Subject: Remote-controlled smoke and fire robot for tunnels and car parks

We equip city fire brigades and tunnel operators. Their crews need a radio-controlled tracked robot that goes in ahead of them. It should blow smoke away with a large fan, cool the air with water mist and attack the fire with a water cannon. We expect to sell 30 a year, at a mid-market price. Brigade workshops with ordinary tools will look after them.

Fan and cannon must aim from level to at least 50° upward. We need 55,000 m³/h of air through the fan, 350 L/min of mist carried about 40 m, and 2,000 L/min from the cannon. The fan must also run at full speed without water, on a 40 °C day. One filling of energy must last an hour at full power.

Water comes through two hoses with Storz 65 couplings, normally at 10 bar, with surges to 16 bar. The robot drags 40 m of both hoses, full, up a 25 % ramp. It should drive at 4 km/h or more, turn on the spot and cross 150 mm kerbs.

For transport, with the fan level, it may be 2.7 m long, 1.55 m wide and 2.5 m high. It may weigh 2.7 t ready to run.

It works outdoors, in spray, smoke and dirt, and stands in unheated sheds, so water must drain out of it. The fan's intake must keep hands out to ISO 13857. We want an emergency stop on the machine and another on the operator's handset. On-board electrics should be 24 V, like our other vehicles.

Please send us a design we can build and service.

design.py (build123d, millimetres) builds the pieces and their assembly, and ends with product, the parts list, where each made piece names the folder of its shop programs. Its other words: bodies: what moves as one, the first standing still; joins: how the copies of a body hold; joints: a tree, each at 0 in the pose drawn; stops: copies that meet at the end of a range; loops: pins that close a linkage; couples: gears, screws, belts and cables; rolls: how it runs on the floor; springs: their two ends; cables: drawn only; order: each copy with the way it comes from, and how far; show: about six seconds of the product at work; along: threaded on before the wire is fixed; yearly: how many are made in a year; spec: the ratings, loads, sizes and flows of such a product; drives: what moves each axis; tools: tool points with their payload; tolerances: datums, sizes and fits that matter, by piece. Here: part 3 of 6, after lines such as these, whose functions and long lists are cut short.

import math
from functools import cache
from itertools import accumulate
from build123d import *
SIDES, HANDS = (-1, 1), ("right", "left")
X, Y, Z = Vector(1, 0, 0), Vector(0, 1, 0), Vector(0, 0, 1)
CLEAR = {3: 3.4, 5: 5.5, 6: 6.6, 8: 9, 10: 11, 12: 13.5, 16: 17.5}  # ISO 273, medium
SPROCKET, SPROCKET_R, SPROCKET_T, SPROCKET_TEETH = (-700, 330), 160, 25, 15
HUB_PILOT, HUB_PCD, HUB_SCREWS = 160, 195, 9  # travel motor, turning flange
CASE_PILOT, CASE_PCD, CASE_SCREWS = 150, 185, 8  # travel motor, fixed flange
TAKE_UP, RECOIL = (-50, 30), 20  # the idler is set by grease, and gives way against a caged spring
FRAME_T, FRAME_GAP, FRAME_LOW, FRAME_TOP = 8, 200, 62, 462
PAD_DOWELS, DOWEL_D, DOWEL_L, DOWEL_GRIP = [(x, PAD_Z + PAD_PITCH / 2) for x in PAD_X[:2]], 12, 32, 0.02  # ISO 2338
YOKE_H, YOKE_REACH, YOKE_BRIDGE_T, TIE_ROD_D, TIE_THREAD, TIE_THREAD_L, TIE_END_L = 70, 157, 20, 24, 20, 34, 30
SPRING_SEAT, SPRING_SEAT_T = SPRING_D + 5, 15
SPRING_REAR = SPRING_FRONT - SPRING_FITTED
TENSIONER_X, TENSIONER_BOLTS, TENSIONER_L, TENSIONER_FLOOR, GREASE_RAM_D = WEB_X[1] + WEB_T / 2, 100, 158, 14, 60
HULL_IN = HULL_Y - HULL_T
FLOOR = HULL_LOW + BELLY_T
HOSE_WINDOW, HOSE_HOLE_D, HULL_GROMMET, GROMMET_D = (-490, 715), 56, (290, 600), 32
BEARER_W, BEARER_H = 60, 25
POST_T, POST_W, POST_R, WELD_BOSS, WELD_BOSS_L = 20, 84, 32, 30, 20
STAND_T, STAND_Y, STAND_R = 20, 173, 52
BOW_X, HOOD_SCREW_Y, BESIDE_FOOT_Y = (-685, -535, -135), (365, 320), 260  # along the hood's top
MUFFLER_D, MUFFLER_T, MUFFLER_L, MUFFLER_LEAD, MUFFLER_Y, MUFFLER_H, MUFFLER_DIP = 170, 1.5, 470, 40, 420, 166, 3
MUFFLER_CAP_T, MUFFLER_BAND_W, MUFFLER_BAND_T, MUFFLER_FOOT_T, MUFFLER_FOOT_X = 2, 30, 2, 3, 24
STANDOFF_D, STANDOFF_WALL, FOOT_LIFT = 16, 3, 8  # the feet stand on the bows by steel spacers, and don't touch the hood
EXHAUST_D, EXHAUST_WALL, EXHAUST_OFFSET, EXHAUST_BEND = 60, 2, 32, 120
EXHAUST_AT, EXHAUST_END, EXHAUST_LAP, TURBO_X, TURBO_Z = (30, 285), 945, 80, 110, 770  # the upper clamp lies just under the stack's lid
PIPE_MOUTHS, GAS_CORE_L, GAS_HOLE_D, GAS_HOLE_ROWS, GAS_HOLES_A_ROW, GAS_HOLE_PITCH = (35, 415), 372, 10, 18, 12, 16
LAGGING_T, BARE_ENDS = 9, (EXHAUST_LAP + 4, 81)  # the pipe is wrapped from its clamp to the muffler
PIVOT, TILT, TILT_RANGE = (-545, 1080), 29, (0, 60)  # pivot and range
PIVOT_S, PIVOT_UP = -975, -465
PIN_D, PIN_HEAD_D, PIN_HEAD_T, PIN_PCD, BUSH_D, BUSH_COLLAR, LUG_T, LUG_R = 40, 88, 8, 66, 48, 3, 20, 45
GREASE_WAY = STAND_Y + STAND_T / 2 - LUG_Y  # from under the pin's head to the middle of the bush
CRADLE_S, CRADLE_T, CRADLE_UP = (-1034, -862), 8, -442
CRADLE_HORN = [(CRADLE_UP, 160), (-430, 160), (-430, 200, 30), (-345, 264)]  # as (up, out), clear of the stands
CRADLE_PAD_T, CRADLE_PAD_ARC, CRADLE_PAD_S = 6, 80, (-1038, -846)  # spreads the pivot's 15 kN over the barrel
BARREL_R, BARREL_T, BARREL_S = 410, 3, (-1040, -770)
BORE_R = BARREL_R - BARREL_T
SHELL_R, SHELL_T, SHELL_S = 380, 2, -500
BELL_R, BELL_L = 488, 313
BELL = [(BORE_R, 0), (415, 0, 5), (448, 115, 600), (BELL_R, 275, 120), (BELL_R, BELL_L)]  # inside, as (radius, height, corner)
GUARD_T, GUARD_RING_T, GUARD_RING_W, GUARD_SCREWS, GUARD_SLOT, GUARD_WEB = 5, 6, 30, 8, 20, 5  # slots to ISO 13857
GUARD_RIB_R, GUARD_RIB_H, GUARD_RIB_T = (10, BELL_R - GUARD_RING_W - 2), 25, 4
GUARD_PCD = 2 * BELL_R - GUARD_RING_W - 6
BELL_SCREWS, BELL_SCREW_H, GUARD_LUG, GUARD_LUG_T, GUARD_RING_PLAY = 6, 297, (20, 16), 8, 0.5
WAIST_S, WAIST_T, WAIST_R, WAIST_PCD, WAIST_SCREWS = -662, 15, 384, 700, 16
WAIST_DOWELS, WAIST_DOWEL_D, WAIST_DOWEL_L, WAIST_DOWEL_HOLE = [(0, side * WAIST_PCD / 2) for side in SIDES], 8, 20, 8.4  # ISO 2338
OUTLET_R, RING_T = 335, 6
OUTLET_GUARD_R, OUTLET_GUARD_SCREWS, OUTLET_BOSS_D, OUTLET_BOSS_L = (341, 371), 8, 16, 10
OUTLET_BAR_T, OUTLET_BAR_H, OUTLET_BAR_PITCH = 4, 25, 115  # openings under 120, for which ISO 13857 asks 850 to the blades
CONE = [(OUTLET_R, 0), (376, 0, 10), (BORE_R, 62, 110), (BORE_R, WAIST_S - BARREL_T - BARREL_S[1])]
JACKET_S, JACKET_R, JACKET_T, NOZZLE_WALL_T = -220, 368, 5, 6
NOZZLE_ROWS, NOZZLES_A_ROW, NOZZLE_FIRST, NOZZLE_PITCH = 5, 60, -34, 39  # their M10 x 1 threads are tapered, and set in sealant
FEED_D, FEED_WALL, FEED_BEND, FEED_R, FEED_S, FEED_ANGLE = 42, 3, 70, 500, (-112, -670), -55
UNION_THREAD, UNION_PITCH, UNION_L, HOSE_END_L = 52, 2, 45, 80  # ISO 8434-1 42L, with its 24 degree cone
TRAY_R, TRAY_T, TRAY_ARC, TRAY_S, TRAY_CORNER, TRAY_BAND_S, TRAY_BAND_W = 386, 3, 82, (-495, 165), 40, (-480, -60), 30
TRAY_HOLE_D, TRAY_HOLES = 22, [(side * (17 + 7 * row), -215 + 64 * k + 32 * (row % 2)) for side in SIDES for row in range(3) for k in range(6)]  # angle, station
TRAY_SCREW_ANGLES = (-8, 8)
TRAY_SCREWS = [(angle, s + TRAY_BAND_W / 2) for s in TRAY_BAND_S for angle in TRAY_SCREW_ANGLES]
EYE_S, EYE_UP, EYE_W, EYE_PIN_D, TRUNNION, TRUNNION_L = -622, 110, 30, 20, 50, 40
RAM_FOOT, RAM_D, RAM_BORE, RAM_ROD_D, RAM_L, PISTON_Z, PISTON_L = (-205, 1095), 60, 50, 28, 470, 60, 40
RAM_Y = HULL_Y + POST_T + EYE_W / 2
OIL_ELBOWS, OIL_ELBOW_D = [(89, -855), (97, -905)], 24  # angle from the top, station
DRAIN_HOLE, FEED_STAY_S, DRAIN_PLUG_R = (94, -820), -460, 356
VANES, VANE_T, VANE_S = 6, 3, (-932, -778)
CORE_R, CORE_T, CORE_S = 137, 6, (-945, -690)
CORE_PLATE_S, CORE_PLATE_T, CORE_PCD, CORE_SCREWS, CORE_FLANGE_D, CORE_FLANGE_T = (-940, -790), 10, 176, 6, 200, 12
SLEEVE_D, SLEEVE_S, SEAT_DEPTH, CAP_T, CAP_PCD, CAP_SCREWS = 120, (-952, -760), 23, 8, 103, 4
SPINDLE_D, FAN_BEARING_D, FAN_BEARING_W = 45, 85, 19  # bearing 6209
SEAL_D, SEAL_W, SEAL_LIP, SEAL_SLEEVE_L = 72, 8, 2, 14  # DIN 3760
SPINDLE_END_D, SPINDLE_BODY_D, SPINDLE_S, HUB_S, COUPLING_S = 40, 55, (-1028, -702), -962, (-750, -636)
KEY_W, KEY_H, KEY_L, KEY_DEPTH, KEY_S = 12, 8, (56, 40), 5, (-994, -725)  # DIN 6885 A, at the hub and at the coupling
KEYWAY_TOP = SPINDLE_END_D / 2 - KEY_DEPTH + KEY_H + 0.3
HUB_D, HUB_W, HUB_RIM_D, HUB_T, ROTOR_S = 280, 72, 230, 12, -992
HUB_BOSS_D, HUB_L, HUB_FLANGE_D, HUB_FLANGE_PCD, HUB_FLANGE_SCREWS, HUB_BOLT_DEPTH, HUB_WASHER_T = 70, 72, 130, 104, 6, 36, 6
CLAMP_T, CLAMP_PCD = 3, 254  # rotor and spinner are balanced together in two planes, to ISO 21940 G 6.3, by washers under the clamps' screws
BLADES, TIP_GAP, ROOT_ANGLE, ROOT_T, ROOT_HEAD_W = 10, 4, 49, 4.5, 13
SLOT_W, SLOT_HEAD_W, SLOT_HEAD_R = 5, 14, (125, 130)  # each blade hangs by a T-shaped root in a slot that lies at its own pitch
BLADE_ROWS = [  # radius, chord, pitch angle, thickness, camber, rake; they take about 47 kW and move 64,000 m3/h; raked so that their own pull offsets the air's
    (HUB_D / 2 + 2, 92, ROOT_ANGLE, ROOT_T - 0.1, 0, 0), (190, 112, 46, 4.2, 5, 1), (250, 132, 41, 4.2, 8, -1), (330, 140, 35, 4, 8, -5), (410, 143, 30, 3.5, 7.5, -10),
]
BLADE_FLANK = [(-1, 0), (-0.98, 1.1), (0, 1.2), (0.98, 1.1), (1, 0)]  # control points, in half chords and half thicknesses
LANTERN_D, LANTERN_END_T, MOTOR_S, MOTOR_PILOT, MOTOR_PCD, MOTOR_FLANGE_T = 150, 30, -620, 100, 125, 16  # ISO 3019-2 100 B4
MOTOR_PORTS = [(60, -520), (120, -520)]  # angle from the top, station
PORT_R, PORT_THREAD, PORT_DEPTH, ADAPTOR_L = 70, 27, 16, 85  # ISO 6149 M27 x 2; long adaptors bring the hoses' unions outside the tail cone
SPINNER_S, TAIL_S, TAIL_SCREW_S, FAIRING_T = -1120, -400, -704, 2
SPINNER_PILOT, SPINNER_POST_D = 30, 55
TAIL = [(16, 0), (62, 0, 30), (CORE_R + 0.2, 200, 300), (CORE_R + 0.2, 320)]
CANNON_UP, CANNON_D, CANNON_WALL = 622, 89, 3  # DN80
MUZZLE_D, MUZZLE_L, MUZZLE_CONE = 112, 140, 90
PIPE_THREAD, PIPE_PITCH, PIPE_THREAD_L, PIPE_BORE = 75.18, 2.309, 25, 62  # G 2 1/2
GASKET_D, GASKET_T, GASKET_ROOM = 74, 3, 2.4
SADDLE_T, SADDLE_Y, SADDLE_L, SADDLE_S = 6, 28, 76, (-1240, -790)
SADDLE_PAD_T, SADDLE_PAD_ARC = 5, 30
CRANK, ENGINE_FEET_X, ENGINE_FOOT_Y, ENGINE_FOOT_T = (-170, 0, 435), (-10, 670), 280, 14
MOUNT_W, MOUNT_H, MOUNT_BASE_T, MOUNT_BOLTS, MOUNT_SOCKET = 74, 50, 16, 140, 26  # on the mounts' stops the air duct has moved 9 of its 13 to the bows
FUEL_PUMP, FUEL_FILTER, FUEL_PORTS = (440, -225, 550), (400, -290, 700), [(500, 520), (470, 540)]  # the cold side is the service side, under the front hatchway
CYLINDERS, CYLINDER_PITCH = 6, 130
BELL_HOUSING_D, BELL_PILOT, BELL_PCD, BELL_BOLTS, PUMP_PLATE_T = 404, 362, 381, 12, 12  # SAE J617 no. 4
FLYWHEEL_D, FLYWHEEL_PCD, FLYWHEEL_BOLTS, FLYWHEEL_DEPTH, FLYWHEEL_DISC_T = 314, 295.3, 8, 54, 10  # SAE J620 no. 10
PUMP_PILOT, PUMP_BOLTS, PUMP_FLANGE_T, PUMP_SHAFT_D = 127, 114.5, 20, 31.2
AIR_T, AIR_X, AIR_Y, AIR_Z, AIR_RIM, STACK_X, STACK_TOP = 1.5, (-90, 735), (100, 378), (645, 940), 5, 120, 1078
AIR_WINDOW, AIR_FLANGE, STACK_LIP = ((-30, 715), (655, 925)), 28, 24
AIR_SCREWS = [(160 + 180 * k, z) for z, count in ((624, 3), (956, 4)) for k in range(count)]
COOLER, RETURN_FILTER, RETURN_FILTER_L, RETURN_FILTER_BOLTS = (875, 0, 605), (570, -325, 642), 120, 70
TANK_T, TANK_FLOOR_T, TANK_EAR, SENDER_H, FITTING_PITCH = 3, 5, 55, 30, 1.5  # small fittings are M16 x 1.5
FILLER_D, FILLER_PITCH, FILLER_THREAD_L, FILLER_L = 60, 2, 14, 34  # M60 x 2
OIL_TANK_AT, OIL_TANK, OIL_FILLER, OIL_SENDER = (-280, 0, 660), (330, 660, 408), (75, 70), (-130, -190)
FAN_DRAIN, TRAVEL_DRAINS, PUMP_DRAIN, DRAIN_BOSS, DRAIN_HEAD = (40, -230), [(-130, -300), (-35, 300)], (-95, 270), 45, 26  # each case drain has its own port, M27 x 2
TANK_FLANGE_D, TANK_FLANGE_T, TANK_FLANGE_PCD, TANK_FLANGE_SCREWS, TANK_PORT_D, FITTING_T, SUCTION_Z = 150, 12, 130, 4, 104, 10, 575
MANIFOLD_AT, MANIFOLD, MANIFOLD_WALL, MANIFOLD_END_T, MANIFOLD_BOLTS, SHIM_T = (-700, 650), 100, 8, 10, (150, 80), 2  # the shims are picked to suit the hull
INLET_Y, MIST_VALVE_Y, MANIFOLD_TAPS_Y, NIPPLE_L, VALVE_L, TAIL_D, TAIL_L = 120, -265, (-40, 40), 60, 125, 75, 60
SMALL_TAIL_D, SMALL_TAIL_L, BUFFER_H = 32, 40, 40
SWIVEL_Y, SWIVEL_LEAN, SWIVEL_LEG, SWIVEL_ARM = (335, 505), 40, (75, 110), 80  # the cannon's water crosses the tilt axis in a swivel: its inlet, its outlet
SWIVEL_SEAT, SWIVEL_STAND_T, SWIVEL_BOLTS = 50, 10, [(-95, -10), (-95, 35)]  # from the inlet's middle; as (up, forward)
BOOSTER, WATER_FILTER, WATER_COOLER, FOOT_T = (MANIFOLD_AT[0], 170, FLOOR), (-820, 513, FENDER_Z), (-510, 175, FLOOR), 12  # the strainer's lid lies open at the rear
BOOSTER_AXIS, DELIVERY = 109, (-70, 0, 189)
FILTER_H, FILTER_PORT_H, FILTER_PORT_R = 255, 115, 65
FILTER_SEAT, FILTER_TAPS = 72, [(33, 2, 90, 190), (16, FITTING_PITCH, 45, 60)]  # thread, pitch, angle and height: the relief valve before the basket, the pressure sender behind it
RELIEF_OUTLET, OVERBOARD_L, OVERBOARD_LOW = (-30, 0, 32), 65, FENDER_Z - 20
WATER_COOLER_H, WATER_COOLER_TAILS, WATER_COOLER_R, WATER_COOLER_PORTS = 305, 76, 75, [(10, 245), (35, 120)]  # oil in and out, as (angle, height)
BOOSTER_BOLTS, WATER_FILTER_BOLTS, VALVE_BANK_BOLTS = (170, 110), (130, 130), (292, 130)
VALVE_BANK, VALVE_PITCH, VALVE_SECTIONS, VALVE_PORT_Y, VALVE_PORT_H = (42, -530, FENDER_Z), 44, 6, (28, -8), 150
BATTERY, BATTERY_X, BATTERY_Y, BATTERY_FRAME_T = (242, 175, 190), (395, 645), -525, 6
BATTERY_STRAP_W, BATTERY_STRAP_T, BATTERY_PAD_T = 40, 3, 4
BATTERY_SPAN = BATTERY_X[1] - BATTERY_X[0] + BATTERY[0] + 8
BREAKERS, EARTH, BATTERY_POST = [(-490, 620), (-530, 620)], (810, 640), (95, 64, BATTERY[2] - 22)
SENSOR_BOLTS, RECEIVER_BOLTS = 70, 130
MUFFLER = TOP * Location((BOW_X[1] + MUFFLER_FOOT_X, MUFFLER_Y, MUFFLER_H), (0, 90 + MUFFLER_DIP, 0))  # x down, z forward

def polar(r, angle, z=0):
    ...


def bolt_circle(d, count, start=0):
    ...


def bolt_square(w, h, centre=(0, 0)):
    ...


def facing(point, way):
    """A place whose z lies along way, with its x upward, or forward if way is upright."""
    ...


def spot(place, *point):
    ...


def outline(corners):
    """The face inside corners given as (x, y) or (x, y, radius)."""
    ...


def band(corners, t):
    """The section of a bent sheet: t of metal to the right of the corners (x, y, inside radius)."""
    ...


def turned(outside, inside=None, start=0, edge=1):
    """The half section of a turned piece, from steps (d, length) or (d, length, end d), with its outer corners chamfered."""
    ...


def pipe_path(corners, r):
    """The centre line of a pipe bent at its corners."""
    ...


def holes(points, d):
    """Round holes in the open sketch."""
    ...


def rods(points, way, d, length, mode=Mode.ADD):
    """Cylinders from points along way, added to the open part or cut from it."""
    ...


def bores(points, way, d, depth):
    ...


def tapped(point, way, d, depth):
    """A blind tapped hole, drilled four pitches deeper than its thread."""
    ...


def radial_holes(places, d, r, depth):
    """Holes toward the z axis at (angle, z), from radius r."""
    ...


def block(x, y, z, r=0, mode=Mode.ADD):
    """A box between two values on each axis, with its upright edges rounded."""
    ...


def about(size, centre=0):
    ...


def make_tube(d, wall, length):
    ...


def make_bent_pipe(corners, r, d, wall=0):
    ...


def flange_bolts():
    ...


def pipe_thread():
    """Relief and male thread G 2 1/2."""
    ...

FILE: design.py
def muffler_height(bow):
    return MUFFLER_H - FOOT_LIFT - (BOW_X[bow] - BOW_X[1]) * math.tan(math.radians(MUFFLER_DIP))


def muffler_foot_section(bow):
    face = MUFFLER_FOOT_X + MUFFLER_FOOT_T / 2
    return [(face, muffler_height(bow) - 50), (face, 0, MUFFLER_FOOT_T), (-16, 0)]


def make_muffler_foot(bow):
    inner, high = HOOD_SCREW_Y[1] - 16, muffler_height(bow)
    with BuildPart() as foot:
        extrude(Plane.XZ.offset(-inner) * band(muffler_foot_section(bow), MUFFLER_FOOT_T), MUFFLER_Y - inner, dir=Y)
        with BuildSketch(Plane.YZ):
            with Locations((MUFFLER_Y, high)):
                Circle(MUFFLER_D / 2 + MUFFLER_BAND_T + 0.25)
            add(outline([(inner, 25), (inner + 36, high - 50), (inner, high - 50)]))
        extrude(amount=2 * MUFFLER_FOOT_X, mode=Mode.SUBTRACT)
        bores([(0, y) for y in HOOD_SCREW_Y], Z, CLEAR[8], MUFFLER_FOOT_T)
    return foot.part


def exhaust_corners():
    return [spot(MUFFLER, EXHAUST_OFFSET, 0, PIPE_MOUTHS[0]), spot(MUFFLER, EXHAUST_OFFSET, 0, -MUFFLER_LEAD - 50), Vector(*EXHAUST_AT, 1125), Vector(*EXHAUST_AT, EXHAUST_END)]


def make_exhaust_pipe():
    return make_bent_pipe(exhaust_corners(), EXHAUST_BEND, EXHAUST_D, EXHAUST_WALL)


# ---------------------------------------------------------------- Duct
def make_spun(profile, t):
    with BuildPart() as shell:
        revolve(Plane.XZ * band(profile, t), Axis.Z)
    return shell.part


def bell_screws():
    return [(360 * k / BELL_SCREWS, BELL_SCREW_H) for k in range(BELL_SCREWS)]


def make_intake_bell():
    with BuildPart() as bell:
        add(make_spun(BELL, SHELL_T))
        radial_holes(bell_screws(), CLEAR[6], BELL_R + 5, 10)
    return bell.part


def make_guard_lug():
    with BuildPart() as lug:
        with BuildSketch():
            RectangleRounded(*GUARD_LUG, 2)
            holes([(0, 0)], 6)
        extrude(amount=-GUARD_LUG_T)
    return lug.part


def make_barrel():
    with BuildPart() as barrel:
        add(make_tube(2 * BARREL_R, BARREL_T, BARREL_S[1] - BARREL_S[0]))
        radial_holes([(angle, s - BARREL_S[0]) for angle, s in OIL_ELBOWS], OIL_ELBOW_D, BARREL_R + 1, 10)
        radial_holes([(DRAIN_HOLE[0], DRAIN_HOLE[1] - BARREL_S[0])], GROMMET_D, BARREL_R + 1, 10)
    return barrel.part


def make_cone():
    with BuildPart() as cone:
        add(make_spun(CONE, BARREL_T))
        bores(bolt_circle(WAIST_PCD, WAIST_SCREWS, 180 / WAIST_SCREWS), -Z, CLEAR[10], BARREL_T)
        bores(WAIST_DOWELS, -Z, WAIST_DOWEL_HOLE, BARREL_T)
    return cone.part


def make_guard_ring():
    with BuildPart() as ring:
        with BuildSketch():
            Circle(BELL_R - GUARD_RING_PLAY)
            Circle(BELL_R - GUARD_RING_W, mode=Mode.SUBTRACT)
            holes(bolt_circle(GUARD_PCD, GUARD_SCREWS), 6)
        extrude(amount=GUARD_RING_T)
    return ring.part


def make_intake_guard():
    slots = []
    for r in range(70, BELL_R - GUARD_RING_W - GUARD_SLOT + 1, GUARD_SLOT + GUARD_WEB):
        arcs = [[polar(radius, a) for a in (spoke, 180 / GUARD_SCREWS, 360 / GUARD_SCREWS - spoke)] for radius in (r, r + GUARD_SLOT) for spoke in [math.degrees(GUARD_WEB / radius)]]
        slots.append(Face(Wire([*(Edge.make_three_point_arc(*arc) for arc in arcs), *(Edge.make_line(arcs[0][k], arcs[1][k]) for k in (0, 2))])))
    with BuildPart() as guard:
        with BuildSketch():
            Circle(BELL_R - 2)
            holes(bolt_circle(GUARD_PCD, GUARD_SCREWS), CLEAR[6])
            with PolarLocations(0, GUARD_SCREWS):
                add(slots, mode=Mode.SUBTRACT)
        extrude(amount=GUARD_T)
    return guard.part


def make_guard_rib():
    inner, outer = GUARD_RIB_R
    with BuildPart() as rib:
        with BuildSketch(Plane.XZ):
            add(outline([(inner, 0), (outer, 0), (outer, GUARD_RIB_H, 10), (inner, GUARD_RIB_H, 10)]))
        extrude(amount=GUARD_RIB_T / 2, both=True)
    return rib.part


def make_outlet_ring():
    with BuildPart() as ring:
        add(make_tube(2 * SHELL_R, SHELL_R - OUTLET_R, RING_T))
        bores([(-DRAIN_PLUG_R, 0)], Z, 10, RING_T)  # drain
    return ring.part


def outlet_guard_bolts():
    return bolt_circle(2 * DRAIN_PLUG_R, OUTLET_GUARD_SCREWS, 180 / OUTLET_GUARD_SCREWS)


def make_outlet_guard_rim():
    with BuildPart() as rim:
        with BuildSketch():
            Circle(OUTLET_GUARD_R[1])
            Circle(OUTLET_GUARD_R[0], mode=Mode.SUBTRACT)
            holes(outlet_guard_bolts(), CLEAR[6])
            holes([(-DRAIN_PLUG_R, 0)], 18)  # the drain plug's way out
        extrude(amount=GUARD_T)
    return rim.part


def make_outlet_bar(up):
    """Stands on edge in the jet, with both ends on the guard's rim."""
    reach = math.sqrt((OUTLET_GUARD_R[1] - 5) ** 2 - up**2)
    with BuildPart() as bar:
        block(about(OUTLET_BAR_T), about(2 * reach), (0, OUTLET_BAR_H))
    return bar.part


def make_waist_ring():
    ear = RAM_Y - RAM_D / 2 - 2
    with BuildPart() as ring:
        with BuildSketch():
            Circle(WAIST_R)
            for side in SIDES:
                add(outline([(-30, side * (WAIST_R - 5)), (EYE_UP - 40, side * ear, 60), (EYE_UP + 50, side * ear, 40), (300, side * 235), (0, 0)]))
            Circle(OUTLET_R, mode=Mode.SUBTRACT)
            holes(bolt_circle(WAIST_PCD, WAIST_SCREWS, 180 / WAIST_SCREWS), 10)
            holes(WAIST_DOWELS, WAIST_DOWEL_D - DOWEL_GRIP)
        extrude(amount=WAIST_T)
    return ring.part


def make_trunnion_block():
    with BuildPart() as trunnion:
        with BuildSketch():
            Rectangle(TRUNNION, TRUNNION)
            holes([(0, 0)], 16)
        extrude(amount=-TRUNNION_L)
        revolve(Plane.XZ * outline([(0, 0), (EYE_PIN_D / 2, 0), (EYE_PIN_D / 2, -POST_T), (0, -POST_T - 0.3 * EYE_PIN_D)]), Axis.Z, mode=Mode.SUBTRACT)  # holds the pin's shoulder
    return trunnion.part


def nozzle_places():
    return [(360 * (k + row % 2 / 2 + 0.25) / NOZZLES_A_ROW, NOZZLE_FIRST - row * NOZZLE_PITCH) for row in range(NOZZLE_ROWS) for k in range(NOZZLES_A_ROW)]


def make_nozzle_wall():
    with BuildPart() as wall:
        add(make_tube(2 * (OUTLET_R + NOZZLE_WALL_T), NOZZLE_WALL_T, -RING_T - JACKET_S))
        radial_holes([(angle, s - JACKET_S) for angle, s in nozzle_places()], 10, OUTLET_R + 10, 15)
    return wall.part


def make_water_jacket():
    with BuildPart() as jacket:
        add(make_tube(2 * JACKET_R, JACKET_T, -RING_T - JACKET_S))
        radial_holes([(FEED_ANGLE, FEED_S[0] - JACKET_S)], FEED_D + 0.3, JACKET_R + 1, 12)
    return jacket.part


def make_outlet_shell():
    with BuildPart() as shell:
        add(make_tube(2 * SHELL_R, SHELL_T, -RING_T - SHELL_S))
        radial_holes([(FEED_ANGLE, FEED_S[0] - SHELL_S)], FEED_D + 0.3, SHELL_R + 1, 12)
    return shell.part


def feed_corners():
    return [Vector(JACKET_R - JACKET_T - 2, 0, FEED_S[0]), Vector(FEED_R, 0, FEED_S[0]), Vector(FEED_R, 0, FEED_S[1])]


def make_mist_pipe():
    return make_bent_pipe(feed_corners(), FEED_BEND, FEED_D, FEED_WALL)


def make_pipe_stay():
    with BuildPart() as stay:
        with BuildSketch(Plane.XZ):
            with Locations((SHELL_R, FEED_STAY_S)):
                Rectangle(FEED_R - FEED_D / 2 - SHELL_R, 50, align=(Align.MIN, Align.CENTER))
        extrude(amount=VANE_T / 2, both=True)
    return stay.part


def make_arc_strip(r, t, arc, stations):
    with BuildPart() as strip:
        with BuildSketch(Plane.XZ.rotated((0, 0, -arc / 2))):
            with Locations((r + t / 2, sum(stations) / 2)):
                Rectangle(t, stations[1] - stations[0])
        revolve(axis=Axis.Z, revolution_arc=arc)
    return strip.part


def make_drip_tray():
    with BuildPart() as tray:
        add(make_arc_strip(TRAY_R, TRAY_T, TRAY_ARC, TRAY_S))
        fillet(tray.edges().filter_by(GeomType.LINE).group_by(Axis.Z)[-1], TRAY_CORNER)
        radial_holes(TRAY_HOLES, TRAY_HOLE_D, TRAY_R + 5, 10)
        radial_holes(TRAY_SCREWS, CLEAR[6], TRAY_R + 5, 10)
    return tray.part


def make_tray_band():
    with BuildPart() as strip:
        add(make_arc_strip(SHELL_R, TRAY_R - SHELL_R, TRAY_ARC - 8, (0, TRAY_BAND_W)))
        radial_holes([(angle, TRAY_BAND_W / 2) for angle in TRAY_SCREW_ANGLES], 6, TRAY_R + 1, 10)
    return strip.part


def make_cradle_plate():
    with BuildPart() as cradle:
        with BuildSketch():
            add(outline([(0, 0), *((up, side * out, *r) for side in SIDES for up, out, *r in CRADLE_HORN[::side])]))
            Circle(BARREL_R + CRADLE_PAD_T, mode=Mode.SUBTRACT)
            holes([(CRADLE_UP + 12, y) for y in about(SENSOR_BOLTS)], 6)
        extrude(amount=CRADLE_T)
    return cradle.part


def make_pivot_lug():
    rear, front = CRADLE_S[0] + CRADLE_T - PIVOT_S, CRADLE_S[1] - PIVOT_S
    low, high = CRADLE_UP - PIVOT_UP, 68
    with BuildPart() as lug:
        with BuildSketch(Plane.XZ):
            add(outline([(high, rear), (high, front), (low, front), (-LUG_R, 25, LUG_R), (-LUG_R, rear, LUG_R)]))
            holes([(0, 0)], BUSH_D)
        extrude(amount=LUG_T / 2, both=True)
    return lug.part


def make_pivot_bush():
    """Bored over by what it closes when it is pressed in."""
    with BuildPart() as bush:
        revolve(turned([(BUSH_D + 0.08, LUG_T), (BUSH_D + 12, BUSH_COLLAR)], [(PIN_D + 0.1, LUG_T + BUSH_COLLAR)], -LUG_T, 0.5), Axis.Z)
    return bush.part


def make_pivot_pin():
    length = STAND_T + BUSH_COLLAR + LUG_T + 4
    with BuildPart() as pin:
        revolve(turned([(PIN_D - 0.06, length), (PIN_HEAD_D, PIN_HEAD_T)], start=-length), Axis.Z)
        tapped((0, 0, PIN_HEAD_T), -Z, 6, 10)
        bores([(0, 0)], -Z, 5, GREASE_WAY + 3)
        bores([(0, 0, -GREASE_WAY)], Y, 3, PIN_D / 2)
        bores(bolt_circle(PIN_PCD, 3), Z, CLEAR[8], PIN_HEAD_T)
    return pin.part


# ---------------------------------------------------------------- Fan
def make_guide_vane():
    with BuildPart() as vane:
        with BuildSketch(Plane.XZ):
            with Locations(((CORE_R + BORE_R) / 2, sum(VANE_S) / 2)):
                Rectangle(BORE_R - CORE_R - 0.1, VANE_S[1] - VANE_S[0])
        extrude(amount=VANE_T / 2, both=True)
    return vane.part


def tail_screws():
    return [(30 + 120 * k, TAIL_SCREW_S) for k in range(3)]


def make_support_tube():
    with BuildPart() as tube:
        add(make_tube(2 * CORE_R, CORE_T, CORE_S[1] - CORE_S[0]))
        radial_holes([(angle, s - CORE_S[0]) for angle, s in tail_screws()], 6, CORE_R + 1, 8)
    return tube.part


def make_support_plate():
    with BuildPart() as plate:
        with BuildSketch():
            Circle(CORE_R - CORE_T - 0.1)
            holes([(0, 0)], SLEEVE_D)
            holes(bolt_circle(CORE_PCD, CORE_SCREWS), 10)
        extrude(amount=CORE_PLATE_T)
    return plate.part

def make_bearing_sleeve():
    """Two H7 seats for 6209 bearings: the rear one takes the thrust between shoulder and cap, the front one floats."""
    length = SLEEVE_S[1] - SLEEVE_S[0]
    bore = [(FAN_BEARING_D, SEAT_DEPTH), (76, length - 2 * SEAT_DEPTH - 0.5), (FAN_BEARING_D, SEAT_DEPTH + 0.5)]
    with BuildPart() as sleeve:
        revolve(turned([(CORE_FLANGE_D, CORE_FLANGE_T), (SLEEVE_D - 0.05, length - CORE_FLANGE_T)], bore), Axis.Z)
        bores(bolt_circle(CORE_PCD, CORE_SCREWS), Z, CLEAR[10], CORE_FLANGE_T)
        for point in bolt_circle(CAP_PCD, CAP_SCREWS, 45):
            tapped(point, Z, 6, 14)
            tapped((*point, length), -Z, 6, 14)
    return sleeve.part


def make_bearing_cap():
    spigot = SEAT_DEPTH - FAN_BEARING_W - 0.2
    with BuildPart() as cap:
        revolve(turned([(FAN_BEARING_D - 0.1, spigot), (SLEEVE_D - 2, CAP_T)], [(76, spigot + CAP_T - SEAL_W - SEAL_LIP), (SEAL_D, SEAL_W), (SPINDLE_BODY_D + 1, SEAL_LIP)], -spigot, 0.5), Axis.Z)
        bores(bolt_circle(CAP_PCD, CAP_SCREWS, 45), Z, CLEAR[6], CAP_T)
    return cap.part


def spindle_steps():
    """Each diameter, and where it starts and ends from the rear."""
    stations = [SPINDLE_S[0], HUB_S + 1, SLEEVE_S[0] + SEAT_DEPTH, SLEEVE_S[1] - SEAT_DEPTH, COUPLING_S[0], SPINDLE_S[1]]
    sizes = [SPINDLE_END_D - 0.02, SPINDLE_D + 0.01, SPINDLE_BODY_D, SPINDLE_D + 0.01, SPINDLE_END_D - 0.02]
    return [(d, a - SPINDLE_S[0], b - SPINDLE_S[0]) for d, a, b in zip(sizes, stations, stations[1:])]


def make_fan_spindle():
    with BuildPart() as spindle:
        revolve(turned([(d, b - a) for d, a, b in spindle_steps()], edge=0.5), Axis.Z)
        tapped((0, 0), Z, 16, HUB_BOLT_DEPTH)
        with BuildSketch(Plane.YZ.offset(SPINDLE_END_D / 2 - KEY_DEPTH)):
            for s, length in zip(KEY_S, KEY_L):
                with Locations((0, s - SPINDLE_S[0])):
                    SlotOverall(length, KEY_W, rotation=90)
        extrude(amount=KEY_H, mode=Mode.SUBTRACT)
    return spindle.part


def make_seal_sleeve():
    """The hub bolt clamps the boss through the rear one and the bearing's inner ring, against the spindle's shoulder."""
    with BuildPart() as sleeve:
        revolve(turned([(SPINDLE_BODY_D, SEAL_SLEEVE_L)], [(SPINDLE_D + 0.06, SEAL_SLEEVE_L)], edge=0.5), Axis.Z)
    return sleeve.part


def blade_bolts():
    return bolt_circle(CLAMP_PCD, BLADES)


def hub_bolts():
    return bolt_circle(HUB_FLANGE_PCD, HUB_FLANGE_SCREWS)


def keyway(z):
    block((0, KEYWAY_TOP), about(KEY_W), z, mode=Mode.SUBTRACT)


def make_hub_boss():
    pilot = ROTOR_S + HUB_T / 2 - HUB_S + HUB_L
    with BuildPart() as boss:
        revolve(turned([(HUB_BOSS_D - 0.1, pilot), (HUB_FLANGE_D, HUB_T), (HUB_BOSS_D, HUB_L - pilot - HUB_T)], [(SPINDLE_END_D, HUB_L)], -HUB_L, 0.5), Axis.Z)
        bores(hub_bolts(), -Z, 8, HUB_L)
        keyway((-HUB_L, 0))
    return boss.part


def along_root(half):
    """A bar along a blade's root, from half of its section as (radius, distance from the middle, corner)."""
    across = Plane((0, 0, 0), x_dir=X, z_dir=Y.rotate(Axis.X, -ROOT_ANGLE)).offset(-HUB_W)
    section = outline(half + [(r, -out, *corner) for r, out, *corner in half[::-1] if out])
    return Solid.extrude(across * section, across.z_dir * 2 * HUB_W)


def make_hub_blank():
    hollow = (HUB_RIM_D, (HUB_W - HUB_T) / 2)
    with BuildPart() as blank:
        revolve(turned([(HUB_D, HUB_W)], [hollow, (HUB_BOSS_D, HUB_T), hollow], -HUB_W / 2, 0.5), Axis.Z)
    return blank.part


def make_fan_hub():
    floor, lip = SLOT_HEAD_R
    slot = along_root([(floor, SLOT_HEAD_W / 2), (lip, SLOT_HEAD_W / 2), (lip, SLOT_W / 2), (HUB_D / 2 + 1, SLOT_W / 2)])
    with BuildPart() as hub:
        add(make_hub_blank())
        with PolarLocations(0, BLADES):
            add(slot, mode=Mode.SUBTRACT)
        bores([(*p, -HUB_T / 2) for p in hub_bolts()], Z, CLEAR[8], HUB_T)
        for end in SIDES:
            for point in blade_bolts():
                tapped((*point, end * HUB_W / 2), Z * -end, 6, 11)
    return hub.part


def make_blade_clamp():
    with BuildPart() as clamp:
        with BuildSketch():
            Circle(HUB_D / 2)
            holes([(0, 0)], HUB_RIM_D)
            holes(blade_bolts(), CLEAR[6])
        extrude(amount=CLAMP_T)
    return clamp.part


def blade_section(chord, angle, thick, camber):
    """Two flanks that meet at the leading and the trailing edge, where the mould parts."""
    lead, rise = polar(chord / 2, -angle), Y * thick / 2 / math.cos(math.radians(angle))
    return Face(Wire([Edge.make_bezier(*(lead * along + rise * side * up - Y * (camber / 0.375 * (not along)) for along, up in BLADE_FLANK)) for side in SIDES]))


def make_fan_blade():
    floor, lip = SLOT_HEAD_R
    root = along_root([(floor + 0.4, 0), (floor + 0.7, ROOT_HEAD_W / 2), (lip - 0.3, ROOT_HEAD_W / 2), (lip - 0.1, ROOT_T / 2, 0.5), (BLADE_ROWS[0][0], ROOT_T / 2)])
    with BuildPart() as blade:
        add(root)
        block((0, HUB_D), about(HUB_D), about(HUB_W), mode=Mode.INTERSECT)
        for r, *section, rake in BLADE_ROWS:
            with BuildSketch(Plane.YZ.offset(r)):
                add(Pos(0, rake) * blade_section(*section))
        loft(ruled=True)
        Cylinder(BORE_R - TIP_GAP, HUB_D, rotation=(0, 0, 180), mode=Mode.INTERSECT)
    return blade.part


def make_spinner_post():
    """One spigot centres the spinner, the other stands in the hub's bore."""
    steps = [(SPINNER_PILOT - 0.2, FAIRING_T - 0.5), (SPINNER_POST_D, HUB_S - HUB_L - SPINNER_S), (SPINDLE_END_D - 0.05, 4)]
    with BuildPart() as post:
        revolve(turned(steps, [(CLEAR[16], sum(length for _, length in steps))], -steps[0][1], 0.5), Axis.Z)
    return post.part


def make_coupling_cover():
    length = MOTOR_S - CORE_PLATE_S[1] - CORE_PLATE_T
    with BuildPart() as cover:
        revolve(turned([(CORE_FLANGE_D, CORE_FLANGE_T), (LANTERN_D, length - CORE_FLANGE_T)], [(SLEEVE_D, length - LANTERN_END_T), (MOTOR_PILOT, LANTERN_END_T)]), Axis.Z)
        bores(bolt_circle(CORE_PCD, CORE_SCREWS), Z, CLEAR[10], CORE_FLANGE_T)
        for point in bolt_circle(MOTOR_PCD, 4):
            tapped((*point, length), -Z, 10, 18)
    return cover.part


def make_tail_cone():
    with BuildPart() as cone:
        add(make_spun(TAIL, FAIRING_T))
        radial_holes([(-angle, TAIL_S - s) for angle, s in tail_screws()], CLEAR[6], CORE_R + 5, 10)
        radial_holes([(-angle, TAIL_S - s) for angle, s in MOTOR_PORTS], 40, CORE_R + 5, 70)
    return cone.part


# ---------------------------------------------------------------- Cannon
def duct_radius(s):
    """Outside radius of the pad on the barrel, or of the bell's straight flare."""
    (r0, h0, _), (r1, h1, _) = BELL[2:4]
    slope = (r1 - r0) / (h1 - h0)
    return BARREL_R + SADDLE_PAD_T if s > BARREL_S[0] else r0 + slope * (BARREL_S[0] - SHELL_T - s - h0) + SHELL_T * math.hypot(1, slope)


def make_saddle(station):
    inner = SADDLE_Y - SADDLE_T / 2
    top = CANNON_UP - math.sqrt((CANNON_D / 2) ** 2 - inner**2)
    rear, front = about(SADDLE_L, station)
    with BuildPart() as saddle:
        with BuildSketch(Plane.XZ):
            add(outline([(top, rear), (top, front), *((math.sqrt(duct_radius(s) ** 2 - inner**2), s) for s in (front, rear))]))
        extrude(amount=SADDLE_T / 2, both=True)
    return saddle.part


def make_muzzle():
    with BuildPart() as muzzle:
        revolve(turned([(CANNON_D, MUZZLE_CONE, MUZZLE_D), (MUZZLE_D, MUZZLE_L - MUZZLE_CONE), *pipe_thread()],
                       [(CANNON_D - 2 * CANNON_WALL, MUZZLE_CONE, PIPE_BORE), (PIPE_BORE, MUZZLE_L - MUZZLE_CONE + PIPE_THREAD_L)], edge=0.5), Axis.Z)
    return muzzle.part


# ---------------------------------------------------------------- Bought units, to their outside sizes
def make_travel_motor_case():
    seat = -FRAME_GAP / 2
    with BuildPart() as case:
        revolve(turned([(138, 50), (CASE_PILOT - 0.1, 12), (210, 18), (156, 40), (100, 110)], start=seat - 62), Axis.Z)
        block(about(70), about(120), (seat - 112, seat - 60), 8)  # counterbalance valve and ports
        bores([(*p, seat) for p in bolt_circle(CASE_PCD, CASE_SCREWS)], Z, 12, 18)
    return case.part


def make_travel_motor_hub():
    seat = -SPROCKET_T / 2
    with BuildPart() as hub:
        revolve(turned([(160, 10), (220, 18), (HUB_PILOT - 0.1, 95), (130, 10)], [(100.1, 110), (0, 23)], seat - 28), Axis.Z)
        bores([(*p, seat) for p in bolt_circle(HUB_PCD, HUB_SCREWS)], -Z, 12, 18)
        rods([(*p, seat + 105) for p in bolt_circle(90, 2)], Z, 18, 3)  # oil plugs
        rods([(0, 0, seat + 105)], Z, 44, 5)  # turned over, this cap uncouples the gears for towing
    return hub.part


def make_grease_cylinder():
    with BuildPart() as cylinder:
        revolve(turned([(126, 20), (80, TENSIONER_L - 20)]), Axis.Z)
        rods([(0, -56, 100)], Y, 12, 112)  # grease valves, behind a window of the frame
        bores([(0, y) for y in about(TENSIONER_BOLTS)], Z, 12, 20)
        bores([(0, 0, TENSIONER_FLOOR - 0.1)], Z, GREASE_RAM_D + 0.1, TENSIONER_L)
    return cylinder.part


def make_grease_ram():
    """Its nose is hollow for the tie rod, whose end meets the floor at full recoil."""
    length, hollow = SPRING_REAR - SPRING_SEAT_T - TENSIONER_X - TENSIONER_FLOOR + TAKE_UP[0], TIE_END_L + RECOIL + 0.1
    with BuildPart() as ram:
        revolve(turned([(GREASE_RAM_D, length)], [(0, length - hollow), (42, hollow)], -length), Axis.Z)
    return ram.part


def ram_line(tilt):
    """From a tilt cylinder's foot to its rod eye."""
    eye = Vector(EYE_S - PIVOT_S, 0, EYE_UP - PIVOT_UP).rotate(Axis.Y, -tilt)
    return eye + Vector(PIVOT[0] - RAM_FOOT[0], 0, PIVOT[1] - RAM_FOOT[1])


def ram_eye(z):
    """An eye with a spherical bearing GE 20 between two spacers: it leans 6 degrees each way."""
    rods([(0, -9.5, z)], Y, 52, 19)
    rods([(0, 0.2 - EYE_W / 2, z)], Y, 26, EYE_W - 0.4)
    bores([(0, -EYE_W, z)], Y, EYE_PIN_D, 2 * EYE_W)


def make_cylinder_barrel():
    stroke = ram_line(TILT_RANGE[1]).length - ram_line(TILT_RANGE[0]).length
    with BuildPart() as barrel:
        revolve(turned([(24, 24), (RAM_D, RAM_L - 44)], start=20, edge=3), Axis.Z)
        ram_eye(0)
        block((20, 56), about(36), (48, 108), 4)  # load-holding valve
        add(make_bent_pipe([(44, 0, 100), (44, 0, RAM_L - 55), (27, 0, RAM_L - 55)], 12, 12))
        bores([(0, 0, PISTON_Z - 0.1)], Z, RAM_BORE, PISTON_L + stroke + 0.2)
        bores([(0, 0, PISTON_Z)], Z, RAM_ROD_D + 0.1, RAM_L)
    return barrel.part


def make_cylinder_rod():
    length = ram_line(TILT_RANGE[0]).length - PISTON_Z
    with BuildPart() as rod:
        revolve(turned([(RAM_BORE - 0.1, PISTON_L), (RAM_ROD_D, length - PISTON_L - 48)], start=-length), Axis.Z)
    return rod.part


def make_rod_eye():
    with BuildPart() as eye:
        revolve(turned([(29, 16), (29, 10, 18)], start=-48), Axis.Z)
        ram_eye(0)
    return eye.part


def make_eye_pin():
    with BuildPart() as pin:
        revolve(turned([(16, 22), (EYE_PIN_D - 0.04, POST_T + EYE_W), (30, 14)], start=-22 - POST_T, edge=0.5), Axis.Z)
        with BuildSketch(Plane.XY.offset(EYE_W + 14)):
            RegularPolygon(5, 6, major_radius=False)
        extrude(amount=-8, mode=Mode.SUBTRACT)
    return pin.part


def engine_feet():
    return [(x, side * ENGINE_FOOT_Y, FLOOR + BEARER_H + MOUNT_H) for x in ENGINE_FEET_X for side in SIDES]


def on_engine(*point):
    return Vector(point) - Vector(CRANK)


def engine_taps():
    """Thread, places, way and depth of the engine's tapped holes: flywheel housing, flywheel and air outlet."""
    return [(10, [(0, *p) for p in bolt_circle(BELL_PCD, BELL_BOLTS, 15)], X, 22), (10, [(FLYWHEEL_DEPTH, *p) for p in bolt_circle(FLYWHEEL_PCD, FLYWHEEL_BOLTS)], X, 20),
            (8, [on_engine(x, AIR_Y[0], z) for x, z in AIR_SCREWS], -Y, 18)]


def make_engine():
    """About the crankshaft, from the face of the SAE 4 flywheel housing."""
    feet, turbo = [on_engine(*p) for p in engine_feet()], on_engine(TURBO_X, EXHAUST_AT[1], TURBO_Z)
    pump, can = on_engine(*FUEL_PUMP), on_engine(*FUEL_FILTER)
    cylinders = [190 + CYLINDER_PITCH * k for k in range(CYLINDERS)]
    rear, front = cylinders[0] - 75, cylinders[-1] + 75
    window_x, window_z = ([end - at for end in span] for span, at in zip(AIR_WINDOW, CRANK[::2]))
    with BuildPart() as engine:
        block((rear, front), (-90, AIR_Y[0]), (170, 535))  # air casing, with its outlet frame
        block((rear, front), (-90, AIR_Y[0] - 22), (470, 535), mode=Mode.SUBTRACT)
        block(window_x, (-90, AIR_Y[0]), window_z, mode=Mode.SUBTRACT)
        rods([(0, 0, 0)], X, BELL_HOUSING_D, rear + 5)
        block((rear, front), about(280), (-90, 170), 20)  # crankcase
        block((260, front - 45), about(230), (-180, -90), 30)  # sump
        rods([(x, 0, 170) for x in cylinders], Z, 104, 210)
        rods([(x, 0, 220 + 30 * k) for x in cylinders for k in range(5)], Z, 126, 12)  # cooling fins
        for x in cylinders:
            block(about(122, x), about(190), (380, 470), 14)  # head
            block(about(92, x), about(130), (470, 510), 24)  # rocker cover
        block((130, front - 60), (-235, -90), (200, 435), 30)  # air cowl
        rods([(front - 95, -190, 320)], X, 260, 120)  # cooling blower
        bores([(front + 25, -190, 320)], -X, 244, 20)
        rods([(front, 0, 0), (front, -190, 320)], X, 110, 42)  # pulleys
        rods([(front - 145, -200, 65)], X, 135, 140)  # alternator
        rods([(rear, -185, 40)], X, 95, 220)  # starter
        block(about(240, pump.X), (pump.Y, -135), about(110, pump.Z), 10)  # injection pump
        rods([can], Z, 84, 150)  # fuel filter
        block(about(60, can.X), (can.Y, -230), (can.Z + 130, can.Z + 160))
        rods([(cylinders[0] - 30, 125, 420)], X, 70, cylinders[-1] - cylinders[0] + 60)  # exhaust manifold
        rods([(turbo.X + 75, 125, 420)], Y, 64, turbo.Y - 105)
        rods([turbo + X * 40], X, 150, 150)  # turbocharger
        rods([turbo], X, EXHAUST_D, 40)
        rods([(330, -175, 505)], X, 150, 320)  # air filter, on the cold side
        for foot in feet:
            side = math.copysign(1, foot.Y)
            block(about(70, foot.X), sorted((side * 130, foot.Y + side * 35)), (foot.Z, foot.Z + ENGINE_FOOT_T))
            block(about(70, foot.X), sorted((side * 130, side * 165)), (foot.Z, -40))
        bores(feet, Z, CLEAR[16], ENGINE_FOOT_T)
        bores([(0, 0, 0)], X, BELL_PILOT, FLYWHEEL_DEPTH)
        for d, points, way, depth in engine_taps():
            bores(points, way, d, depth)
        bores([turbo], X, EXHAUST_D - 8, 60)
    return engine.part


def make_flywheel_coupling():
    with BuildPart() as coupling:
        revolve(turned([(FLYWHEEL_D, FLYWHEEL_DISC_T), (200, 14), (90, 18)], [(PUMP_SHAFT_D + 0.05, FLYWHEEL_DISC_T + 32)]), Axis.Z)
        bores(bolt_circle(FLYWHEEL_PCD, FLYWHEEL_BOLTS), Z, CLEAR[10], FLYWHEEL_DISC_T)
    return coupling.part


def make_pump_plate():
    with BuildPart() as plate:
        revolve(turned([(BELL_PILOT - 0.1, PUMP_PLATE_T), (BELL_HOUSING_D, PUMP_PLATE_T)], [(PUMP_PILOT, 2 * PUMP_PLATE_T)], -2 * PUMP_PLATE_T), Axis.Z)
        bores(bolt_circle(BELL_PCD, BELL_BOLTS, 15), -Z, CLEAR[10], PUMP_PLATE_T)
        bores(bolt_square(PUMP_BOLTS, PUMP_BOLTS), -Z, 12, 2 * PUMP_PLATE_T)
    return plate.part


def make_engine_mount():
    """Its steel cap shuts in the rubber and the core, which can't pull out."""
    with BuildPart() as mount:
        block(about(BEARER_W), about(MOUNT_BOLTS + 36), (0, MOUNT_BASE_T), 18)
        revolve(turned([(MOUNT_W, MOUNT_H - 20), (MOUNT_W, 12, 56), (36, 8)]), Axis.Z)
        bores([(0, y) for y in about(MOUNT_BOLTS)], Z, 12, MOUNT_BASE_T)
        bores([(0, 0, MOUNT_H)], -Z, 16, MOUNT_SOCKET)
    return mount.part


def make_buffer():
    with BuildPart() as buffer:
        revolve(turned([(12, 20), (70, 4), (62, BUFFER_H - 8), (70, 4)], start=-20), Axis.Z)
        bores([(0, 0, BUFFER_H)], -Z, 12, 20)
    return buffer.part


def make_oil_pumps():
    inlet = SUCTION_Z - CRANK[2]
    with BuildPart() as pumps:
        revolve(turned([(PUMP_SHAFT_D, 44), (PUMP_PILOT - 0.1, 12), (132, 428)], start=-56), Axis.Z)
        block(about(146), about(146), (0, PUMP_FLANGE_T), 14)
        for z, size in (((50, 210), 170), ((250, 330), 140), ((360, 420), 140)):  # fan pump, travel pump, auxiliary pump
            block(about(size), about(84), z, 10)
            block(about(84), about(size), z, 10)
        rods([(100, 35, 75)], -Y, 38, 70)  # the solenoid that swings the fan pump
        rods([(0, 0, 130)], Y, 80, 125)  # their common inlet, with its hose tail
        rods([(-42, 125, 130)], X, 90, inlet + 87)
        rods([(inlet, 125, 130)], -Y, TAIL_D, 45 + TAIL_L)
        bores(bolt_square(PUMP_BOLTS, PUMP_BOLTS), Z, CLEAR[12], PUMP_FLANGE_T)
    return pumps.part


def make_exhaust_elbow():
    drop, reach = EXHAUST_END - TURBO_Z, TURBO_X - EXHAUST_AT[0]
    with BuildPart() as elbow:
        add(make_bent_pipe([(0, 0, EXHAUST_LAP), (0, 0, -drop), (reach + 30, 0, -drop)], 75, EXHAUST_D + 6, 2.95))
        for end in (facing((0, 0, EXHAUST_LAP - 25), Z), facing((reach + 5, 0, -drop), X)):  # band clamps
            extrude(end * Face(Wire.make_circle(EXHAUST_D / 2 + 6), [Wire.make_circle(EXHAUST_D / 2 + 2)]), 20)
    return elbow.part


def make_exhaust_lagging():
    path = pipe_path(exhaust_corners()[::-1], EXHAUST_BEND)
    path = path.trim(BARE_ENDS[0] / path.length, 1 - BARE_ENDS[1] / path.length)
    with BuildPart() as lagging:
        with BuildSketch(Plane(path @ 0, z_dir=path % 0)):
            Circle(EXHAUST_D / 2 + LAGGING_T)
            Circle(EXHAUST_D / 2, mode=Mode.SUBTRACT)
        sweep(path=path)
    return lagging.part


def make_oil_cooler():
    """Its core stands at the front of its foot, and its fan ring 58 clear of the engine's pulleys."""
    outlet = Vector(RETURN_FILTER) - Vector(COOLER)
    with BuildPart() as cooler:
        block((-30, 74), about(2 * ENGINE_FOOT_Y + 40), (0, FOOT_T))
        block((10, 74), about(510), (FOOT_T, 400), 4)
        for k in range(12):
            block((68, 75), about(450), about(12, 50 + 28 * k), mode=Mode.SUBTRACT)
        rods([(10, 0, 207)], -X, 380, 40)  # fan ring
        rods([(10, 0, 207)], -X, 120, 70)  # fan motor
        block((20, 64), (outlet.Y - 22, -250), about(44, outlet.Z), 8)  # outlet, with its hose tail
        rods([(20, outlet.Y, outlet.Z)], -X, SMALL_TAIL_D, SMALL_TAIL_L)
        bores([(0, side * ENGINE_FOOT_Y) for side in SIDES], Z, CLEAR[12], FOOT_T)
    return cooler.part


def return_filter_taps():
    return [(x, -HULL_IN - RETURN_FILTER[1], 0) for x in about(RETURN_FILTER_BOLTS)]


def make_return_filter():
    """Its can unscrews upward, through the front hatchway."""
    with BuildPart() as housing:
        block(about(RETURN_FILTER_L), (-HULL_IN - RETURN_FILTER[1], 55), about(60), 10)
        rods([(-RETURN_FILTER_L / 2 - SMALL_TAIL_L, 0)], X, SMALL_TAIL_D, RETURN_FILTER_L + 2 * SMALL_TAIL_L)
        revolve(turned([(100, 6), (129, 226)], start=30, edge=2), Axis.Z)
        bores(return_filter_taps(), Y, 8, 16)
    return housing.part


def make_suction_strainer():
    drop = OIL_TANK_AT[2] - TANK_FLANGE_T - SUCTION_Z
    with BuildPart() as strainer:
        revolve(turned([(TANK_PORT_D - 4, 200), (TANK_FLANGE_D, FITTING_T), (96, drop + 38)], start=-200), Axis.Z)
        rods([(0, 0, drop)], -Y, TAIL_D, 80 + TAIL_L)
        rods([(0, -56, drop)], -Y, 92, 24)  # butterfly valve
        rods([(0, -68, drop)], Z, 18, 64)
        block((-10, 90), about(20, -68), (drop + 58, drop + 66), 4)
        bores(flange_bolts(), Z, CLEAR[8], FITTING_T)
    return strainer.part


def make_return_diffuser():
    with BuildPart() as diffuser:
        revolve(turned([(TANK_PORT_D - 4, 160), (TANK_FLANGE_D, FITTING_T), (56, 18), (SMALL_TAIL_D, SMALL_TAIL_L)], start=-160), Axis.Z)
        bores(flange_bolts(), Z, CLEAR[8], FITTING_T)
    return diffuser.part


def make_fitting(d, across, *steps, lever=0):
    """A small screw-in valve, sender or glass: thread, hexagon and a round body."""
    with BuildPart() as fitting:
        revolve(turned([(d, 12), (across - 2, 10), *steps], start=-12), Axis.Z)
        with BuildSketch():
            RegularPolygon(across / 2, 6, major_radius=False)
        extrude(amount=10)
        if lever:
            block((-across / 2 - 8, 0), about(8), (18, 18 + lever), 2)
    return fitting.part


def make_relief_valve():
    with BuildPart() as valve:
        add(make_fitting(33, 41, (52, 44), (38, 31)))
        rods([(0, 0, RELIEF_OUTLET[2])], -X, 40, -RELIEF_OUTLET[0])
        rods([RELIEF_OUTLET], -X, SMALL_TAIL_D, SMALL_TAIL_L)
    return valve.part


def make_sender(probe):
    with BuildPart() as sender:
        add(make_fitting(16, 22, (20, SENDER_H - 10)))
        rods([(0, 0)], -Z, 12, probe)
    return sender.part


def valve_port(section, row):
    return Vector((section - (VALVE_SECTIONS - 1) / 2) * VALVE_PITCH, VALVE_PORT_Y[row], VALVE_PORT_H)


def make_valve_bank():
    with BuildPart() as bank:
        block(about(VALVE_BANK_BOLTS[0] + 24), about(VALVE_BANK_BOLTS[1] + 24), (0, FOOT_T), 8)
        for k in range(VALVE_SECTIONS):
            x = valve_port(k, 0).X
            block(about(VALVE_PITCH - 2, x), (-40, 50), (FOOT_T, VALVE_PORT_H - 22), 3)
            rods([valve_port(k, 0), valve_port(k, 1)], -Z, 30, 22)
            if k < VALVE_SECTIONS - 2:
                rods([(x, -105, 70)], Y, 38, 200)  # the solenoids
        bores(bolt_square(*VALVE_BANK_BOLTS), Z, CLEAR[8], FOOT_T)
    return bank.part


def make_booster_pump():
    with BuildPart() as pump:
        block(about(BOOSTER_BOLTS[0] + 24), about(BOOSTER_BOLTS[1] + 24), (0, FOOT_T), 8)
        block(about(90), about(60), (FOOT_T, BOOSTER_AXIS))
        for y, d, length in ((-50 - TAIL_L, TAIL_D, TAIL_L), (-50, 96, 10), (-40, 190, 80), (40, 100, 105)):  # suction tail, neck, volute, oil motor
            rods([(0, y, BOOSTER_AXIS)], Y, d, length)
        rods([DELIVERY], -Z, 48, DELIVERY[2] - BOOSTER_AXIS)
        rods([DELIVERY], Z, SMALL_TAIL_D, SMALL_TAIL_L)
        bores([(0, 0)], Z, 16, 16)  # drain, under the volute
        bores(bolt_square(*BOOSTER_BOLTS), Z, CLEAR[8], FOOT_T)
    return pump.part


def make_water_filter():
    with BuildPart() as housing:
        block(about(WATER_FILTER_BOLTS[0] + 24), about(WATER_FILTER_BOLTS[1] + 24), (0, FOOT_T), 8)
        revolve(turned([(120, FILTER_H), (132, 24)], edge=3), Axis.Z)
        block(about(16), about(110), (FILTER_H + 24, FILTER_H + 42), 6)  # the lid's grip
        for way in (-Y, X):  # inlet, outlet
            rods([(0, 0, FILTER_PORT_H)], way, 52, FILTER_PORT_R)
            rods([(0, 0, FILTER_PORT_H)], way, SMALL_TAIL_D, FILTER_PORT_R + SMALL_TAIL_L)
        for d, _, angle, z in FILTER_TAPS:
            rods([(0, 0, z)], polar(1, angle), d + 16, FILTER_SEAT)
            bores([polar(FILTER_SEAT, angle, z)], polar(-1, angle), d, 16)
        bores([(0, 0)], Z, 16, 16)  # drain
        bores(bolt_square(*WATER_FILTER_BOLTS), Z, CLEAR[8], FOOT_T)
    return housing.part


def make_water_cooler():
    """The mist's water goes down and up through finned tubes, and the oil round them."""
    with BuildPart() as cooler:
        block(about(WATER_FILTER_BOLTS[0] + 24), about(WATER_FILTER_BOLTS[1] + 24), (0, FOOT_T), 8)
        revolve(turned([(140, 40), (128, WATER_COOLER_H - 75), (140, 35)], edge=2), Axis.Z)
        rods([(0, y, WATER_COOLER_H) for y in about(WATER_COOLER_TAILS)], Z, SMALL_TAIL_D, SMALL_TAIL_L)
        for angle, z in WATER_COOLER_PORTS:
            rods([(0, 0, z)], polar(1, angle), 40, WATER_COOLER_R)
        bores([(0, 0)], Z, 16, 16)  # drain of both passes
        bores(bolt_square(*WATER_FILTER_BOLTS), Z, CLEAR[8], FOOT_T)
    return cooler.part


def make_ball_valve(elbow=False):
    corner = MANIFOLD_AT[1] - MANIFOLD / 2 - NIPPLE_L + PIPE_THREAD_L - FLOOR - BOOSTER_AXIS
    tail = [(0, 0, corner), (0, -TAIL_D - TAIL_L, corner)] if elbow else [(0, 0, VALVE_L + TAIL_L)]
    with BuildPart() as valve:
        revolve(turned([(90, 30), (106, 80), (90, VALVE_L - 110)], edge=2), Axis.Z)
        rods([(0, 0, 70)], X, 36, 70)
        block((65, 160), about(90), (32, 108), 10)  # actuator
        bores([(0, 0)], Z, PIPE_BORE, VALVE_L)
        bores([(0, 0)], Z, PIPE_THREAD, PIPE_THREAD_L + GASKET_ROOM)
        add(water_way([(0, 0, VALVE_L), *tail], TAIL_D))
    return valve.part


def water_way(corners, r):
    return make_bent_pipe(corners, r, TAIL_D, (TAIL_D - PIPE_BORE) / 2)


def make_swivel_inlet():
    """Its z lies on the tilt axis, and its x points up."""
    (up, rear), (_, front) = SWIVEL_BOLTS
    with BuildPart() as inlet:
        block((up - 15, -40), (rear - 15, front + 15), (SWIVEL_SEAT, SWIVEL_SEAT + SWIVEL_STAND_T), 8)
        revolve(turned([(112, 55)], [(PIPE_BORE, 15), (90, 40)], SWIVEL_SEAT), Axis.Z)
        add(water_way([polar(SWIVEL_LEG[0] + TAIL_L, 180 + SWIVEL_LEAN), (0, 0, 0), (0, 0, SWIVEL_SEAT + 2)], SWIVEL_SEAT - 2))
        bores([(*p, SWIVEL_SEAT) for p in SWIVEL_BOLTS], Z, CLEAR[10], SWIVEL_STAND_T)
    return inlet.part


def buffer_seat():
    return Vector(SWIVEL_ARM, 0, CRADLE_S[1] - CRADLE_T - BUFFER_H - PIVOT_S)


def make_swivel_outlet():
    """In the duct's axes, about the point where its leg leaves the tilt axis."""
    end, leg = SWIVEL_Y[1] - SWIVEL_Y[0] - SWIVEL_SEAT - 15.1, SWIVEL_LEG[1]
    with BuildPart() as outlet:
        for start, way, d, length in (((0, SWIVEL_SEAT, 0), Y, 89.9, end - SWIVEL_SEAT), ((leg, 0, 0), X, PIPE_THREAD, PIPE_THREAD_L)):
            rods([start], way, d, length)
            bores([start], way, PIPE_BORE, length)
        add(water_way([(0, SWIVEL_SEAT, 0), (0, 0, 0), (leg, 0, 0)], SWIVEL_SEAT - 2))
        rods([buffer_seat()], -Z, 36, buffer_seat().Z - PIPE_BORE / 2 - 1)
        bores([buffer_seat()], -Z, 12, 23)
    return outlet.part


def make_mist_union():
    with BuildPart() as union:
        revolve(turned([(FEED_D, UNION_L - 32), (50, 16), (UNION_THREAD, 16)], edge=0.5), Axis.Z)
        with BuildSketch(Plane.XY.offset(UNION_L - 32)):
            RegularPolygon(27.5, 6, major_radius=False)
        extrude(amount=12)
        bores([(0, 0)], Z, FEED_D - 2 * FEED_WALL, UNION_L)
    return union.part


def make_hose_end():
    with BuildPart() as end:
        with BuildSketch():
            RegularPolygon(30, 6, major_radius=False)
        extrude(amount=24)
        rods([(0, 0)], Z, 52, HOSE_END_L)  # ferrule
        bores([(0, 0)], Z, 30, HOSE_END_L)
        bores([(0, 0)], Z, UNION_THREAD, 16)
    return end.part


def make_port_adaptor():
    with BuildPart() as adaptor:
        revolve(turned([(PORT_THREAD, PORT_DEPTH), (32, ADAPTOR_L - 16), (30, 16)], [(18, PORT_DEPTH + ADAPTOR_L)], -PORT_DEPTH), Axis.Z)
        with BuildSketch(Plane.XY.offset(ADAPTOR_L - 32)):
            RegularPolygon(18, 6, major_radius=False)
        extrude(amount=16)
    return adaptor.part


def make_hose_inlet():
    with BuildPart() as inlet:
        revolve(turned([(90, 30), (102, 110), (84, 60), (122, 45)], [(PIPE_THREAD, PIPE_THREAD_L + GASKET_ROOM), (PIPE_BORE, 245 - PIPE_THREAD_L - GASKET_ROOM)]), Axis.Z)
        for side in SIDES:
            block(about(12, side * 50), about(30), (244, 260), 3)  # claws
    return inlet.part


def make_filler_cap():
    with BuildPart() as cap:
        revolve(Plane.XZ * outline([(0, -FILLER_THREAD_L), (36, -FILLER_THREAD_L), (36, -6), (48, -6, 2), (48, 8, 5), (28, 16, 50), (0, 16)]), Axis.Z)
        bores([(0, 0)], -Z, FILLER_D, FILLER_THREAD_L)
    return cap.part


def make_dip_tube():
    with BuildPart() as fitting:
        revolve(turned([(10, 200), (16, 18), (30, 18)], start=-218), Axis.Z)
    return fitting.part


def make_drain_tube():
    with BuildPart() as fitting:
        revolve(turned([(22, 200), (PORT_THREAD, PORT_DEPTH), (38, DRAIN_HEAD)], [(19, 200 + PORT_DEPTH), (0, DRAIN_HEAD)], -200 - PORT_DEPTH, 0.5), Axis.Z)
    return fitting.part


def make_battery():
    with BuildPart() as battery:
        block(about(BATTERY[0]), about(BATTERY[1]), (0, BATTERY[2]), 6)
        block(about(BATTERY[0]), (40, BATTERY[1]), (BATTERY_POST[2], BATTERY[2]), mode=Mode.SUBTRACT)
        rods([(side * BATTERY_POST[0], *BATTERY_POST[1:]) for side in SIDES], Z, 18, 20)
    return battery.part


def make_battery_fuse():
    with BuildPart() as fuse:
        block((-55, 16), about(32), (2, 18), 6)
        block((-53, -29), about(22), (18, 32), 2)
        bores([(0, 0)], Z, 17.96, 18)  # EN 50342 post
    return fuse.part


def make_battery_pad():
    with BuildPart() as pad:
        block(about(BATTERY_SPAN - 20), about(BATTERY_STRAP_W), (0, BATTERY_PAD_T))
    return pad.part
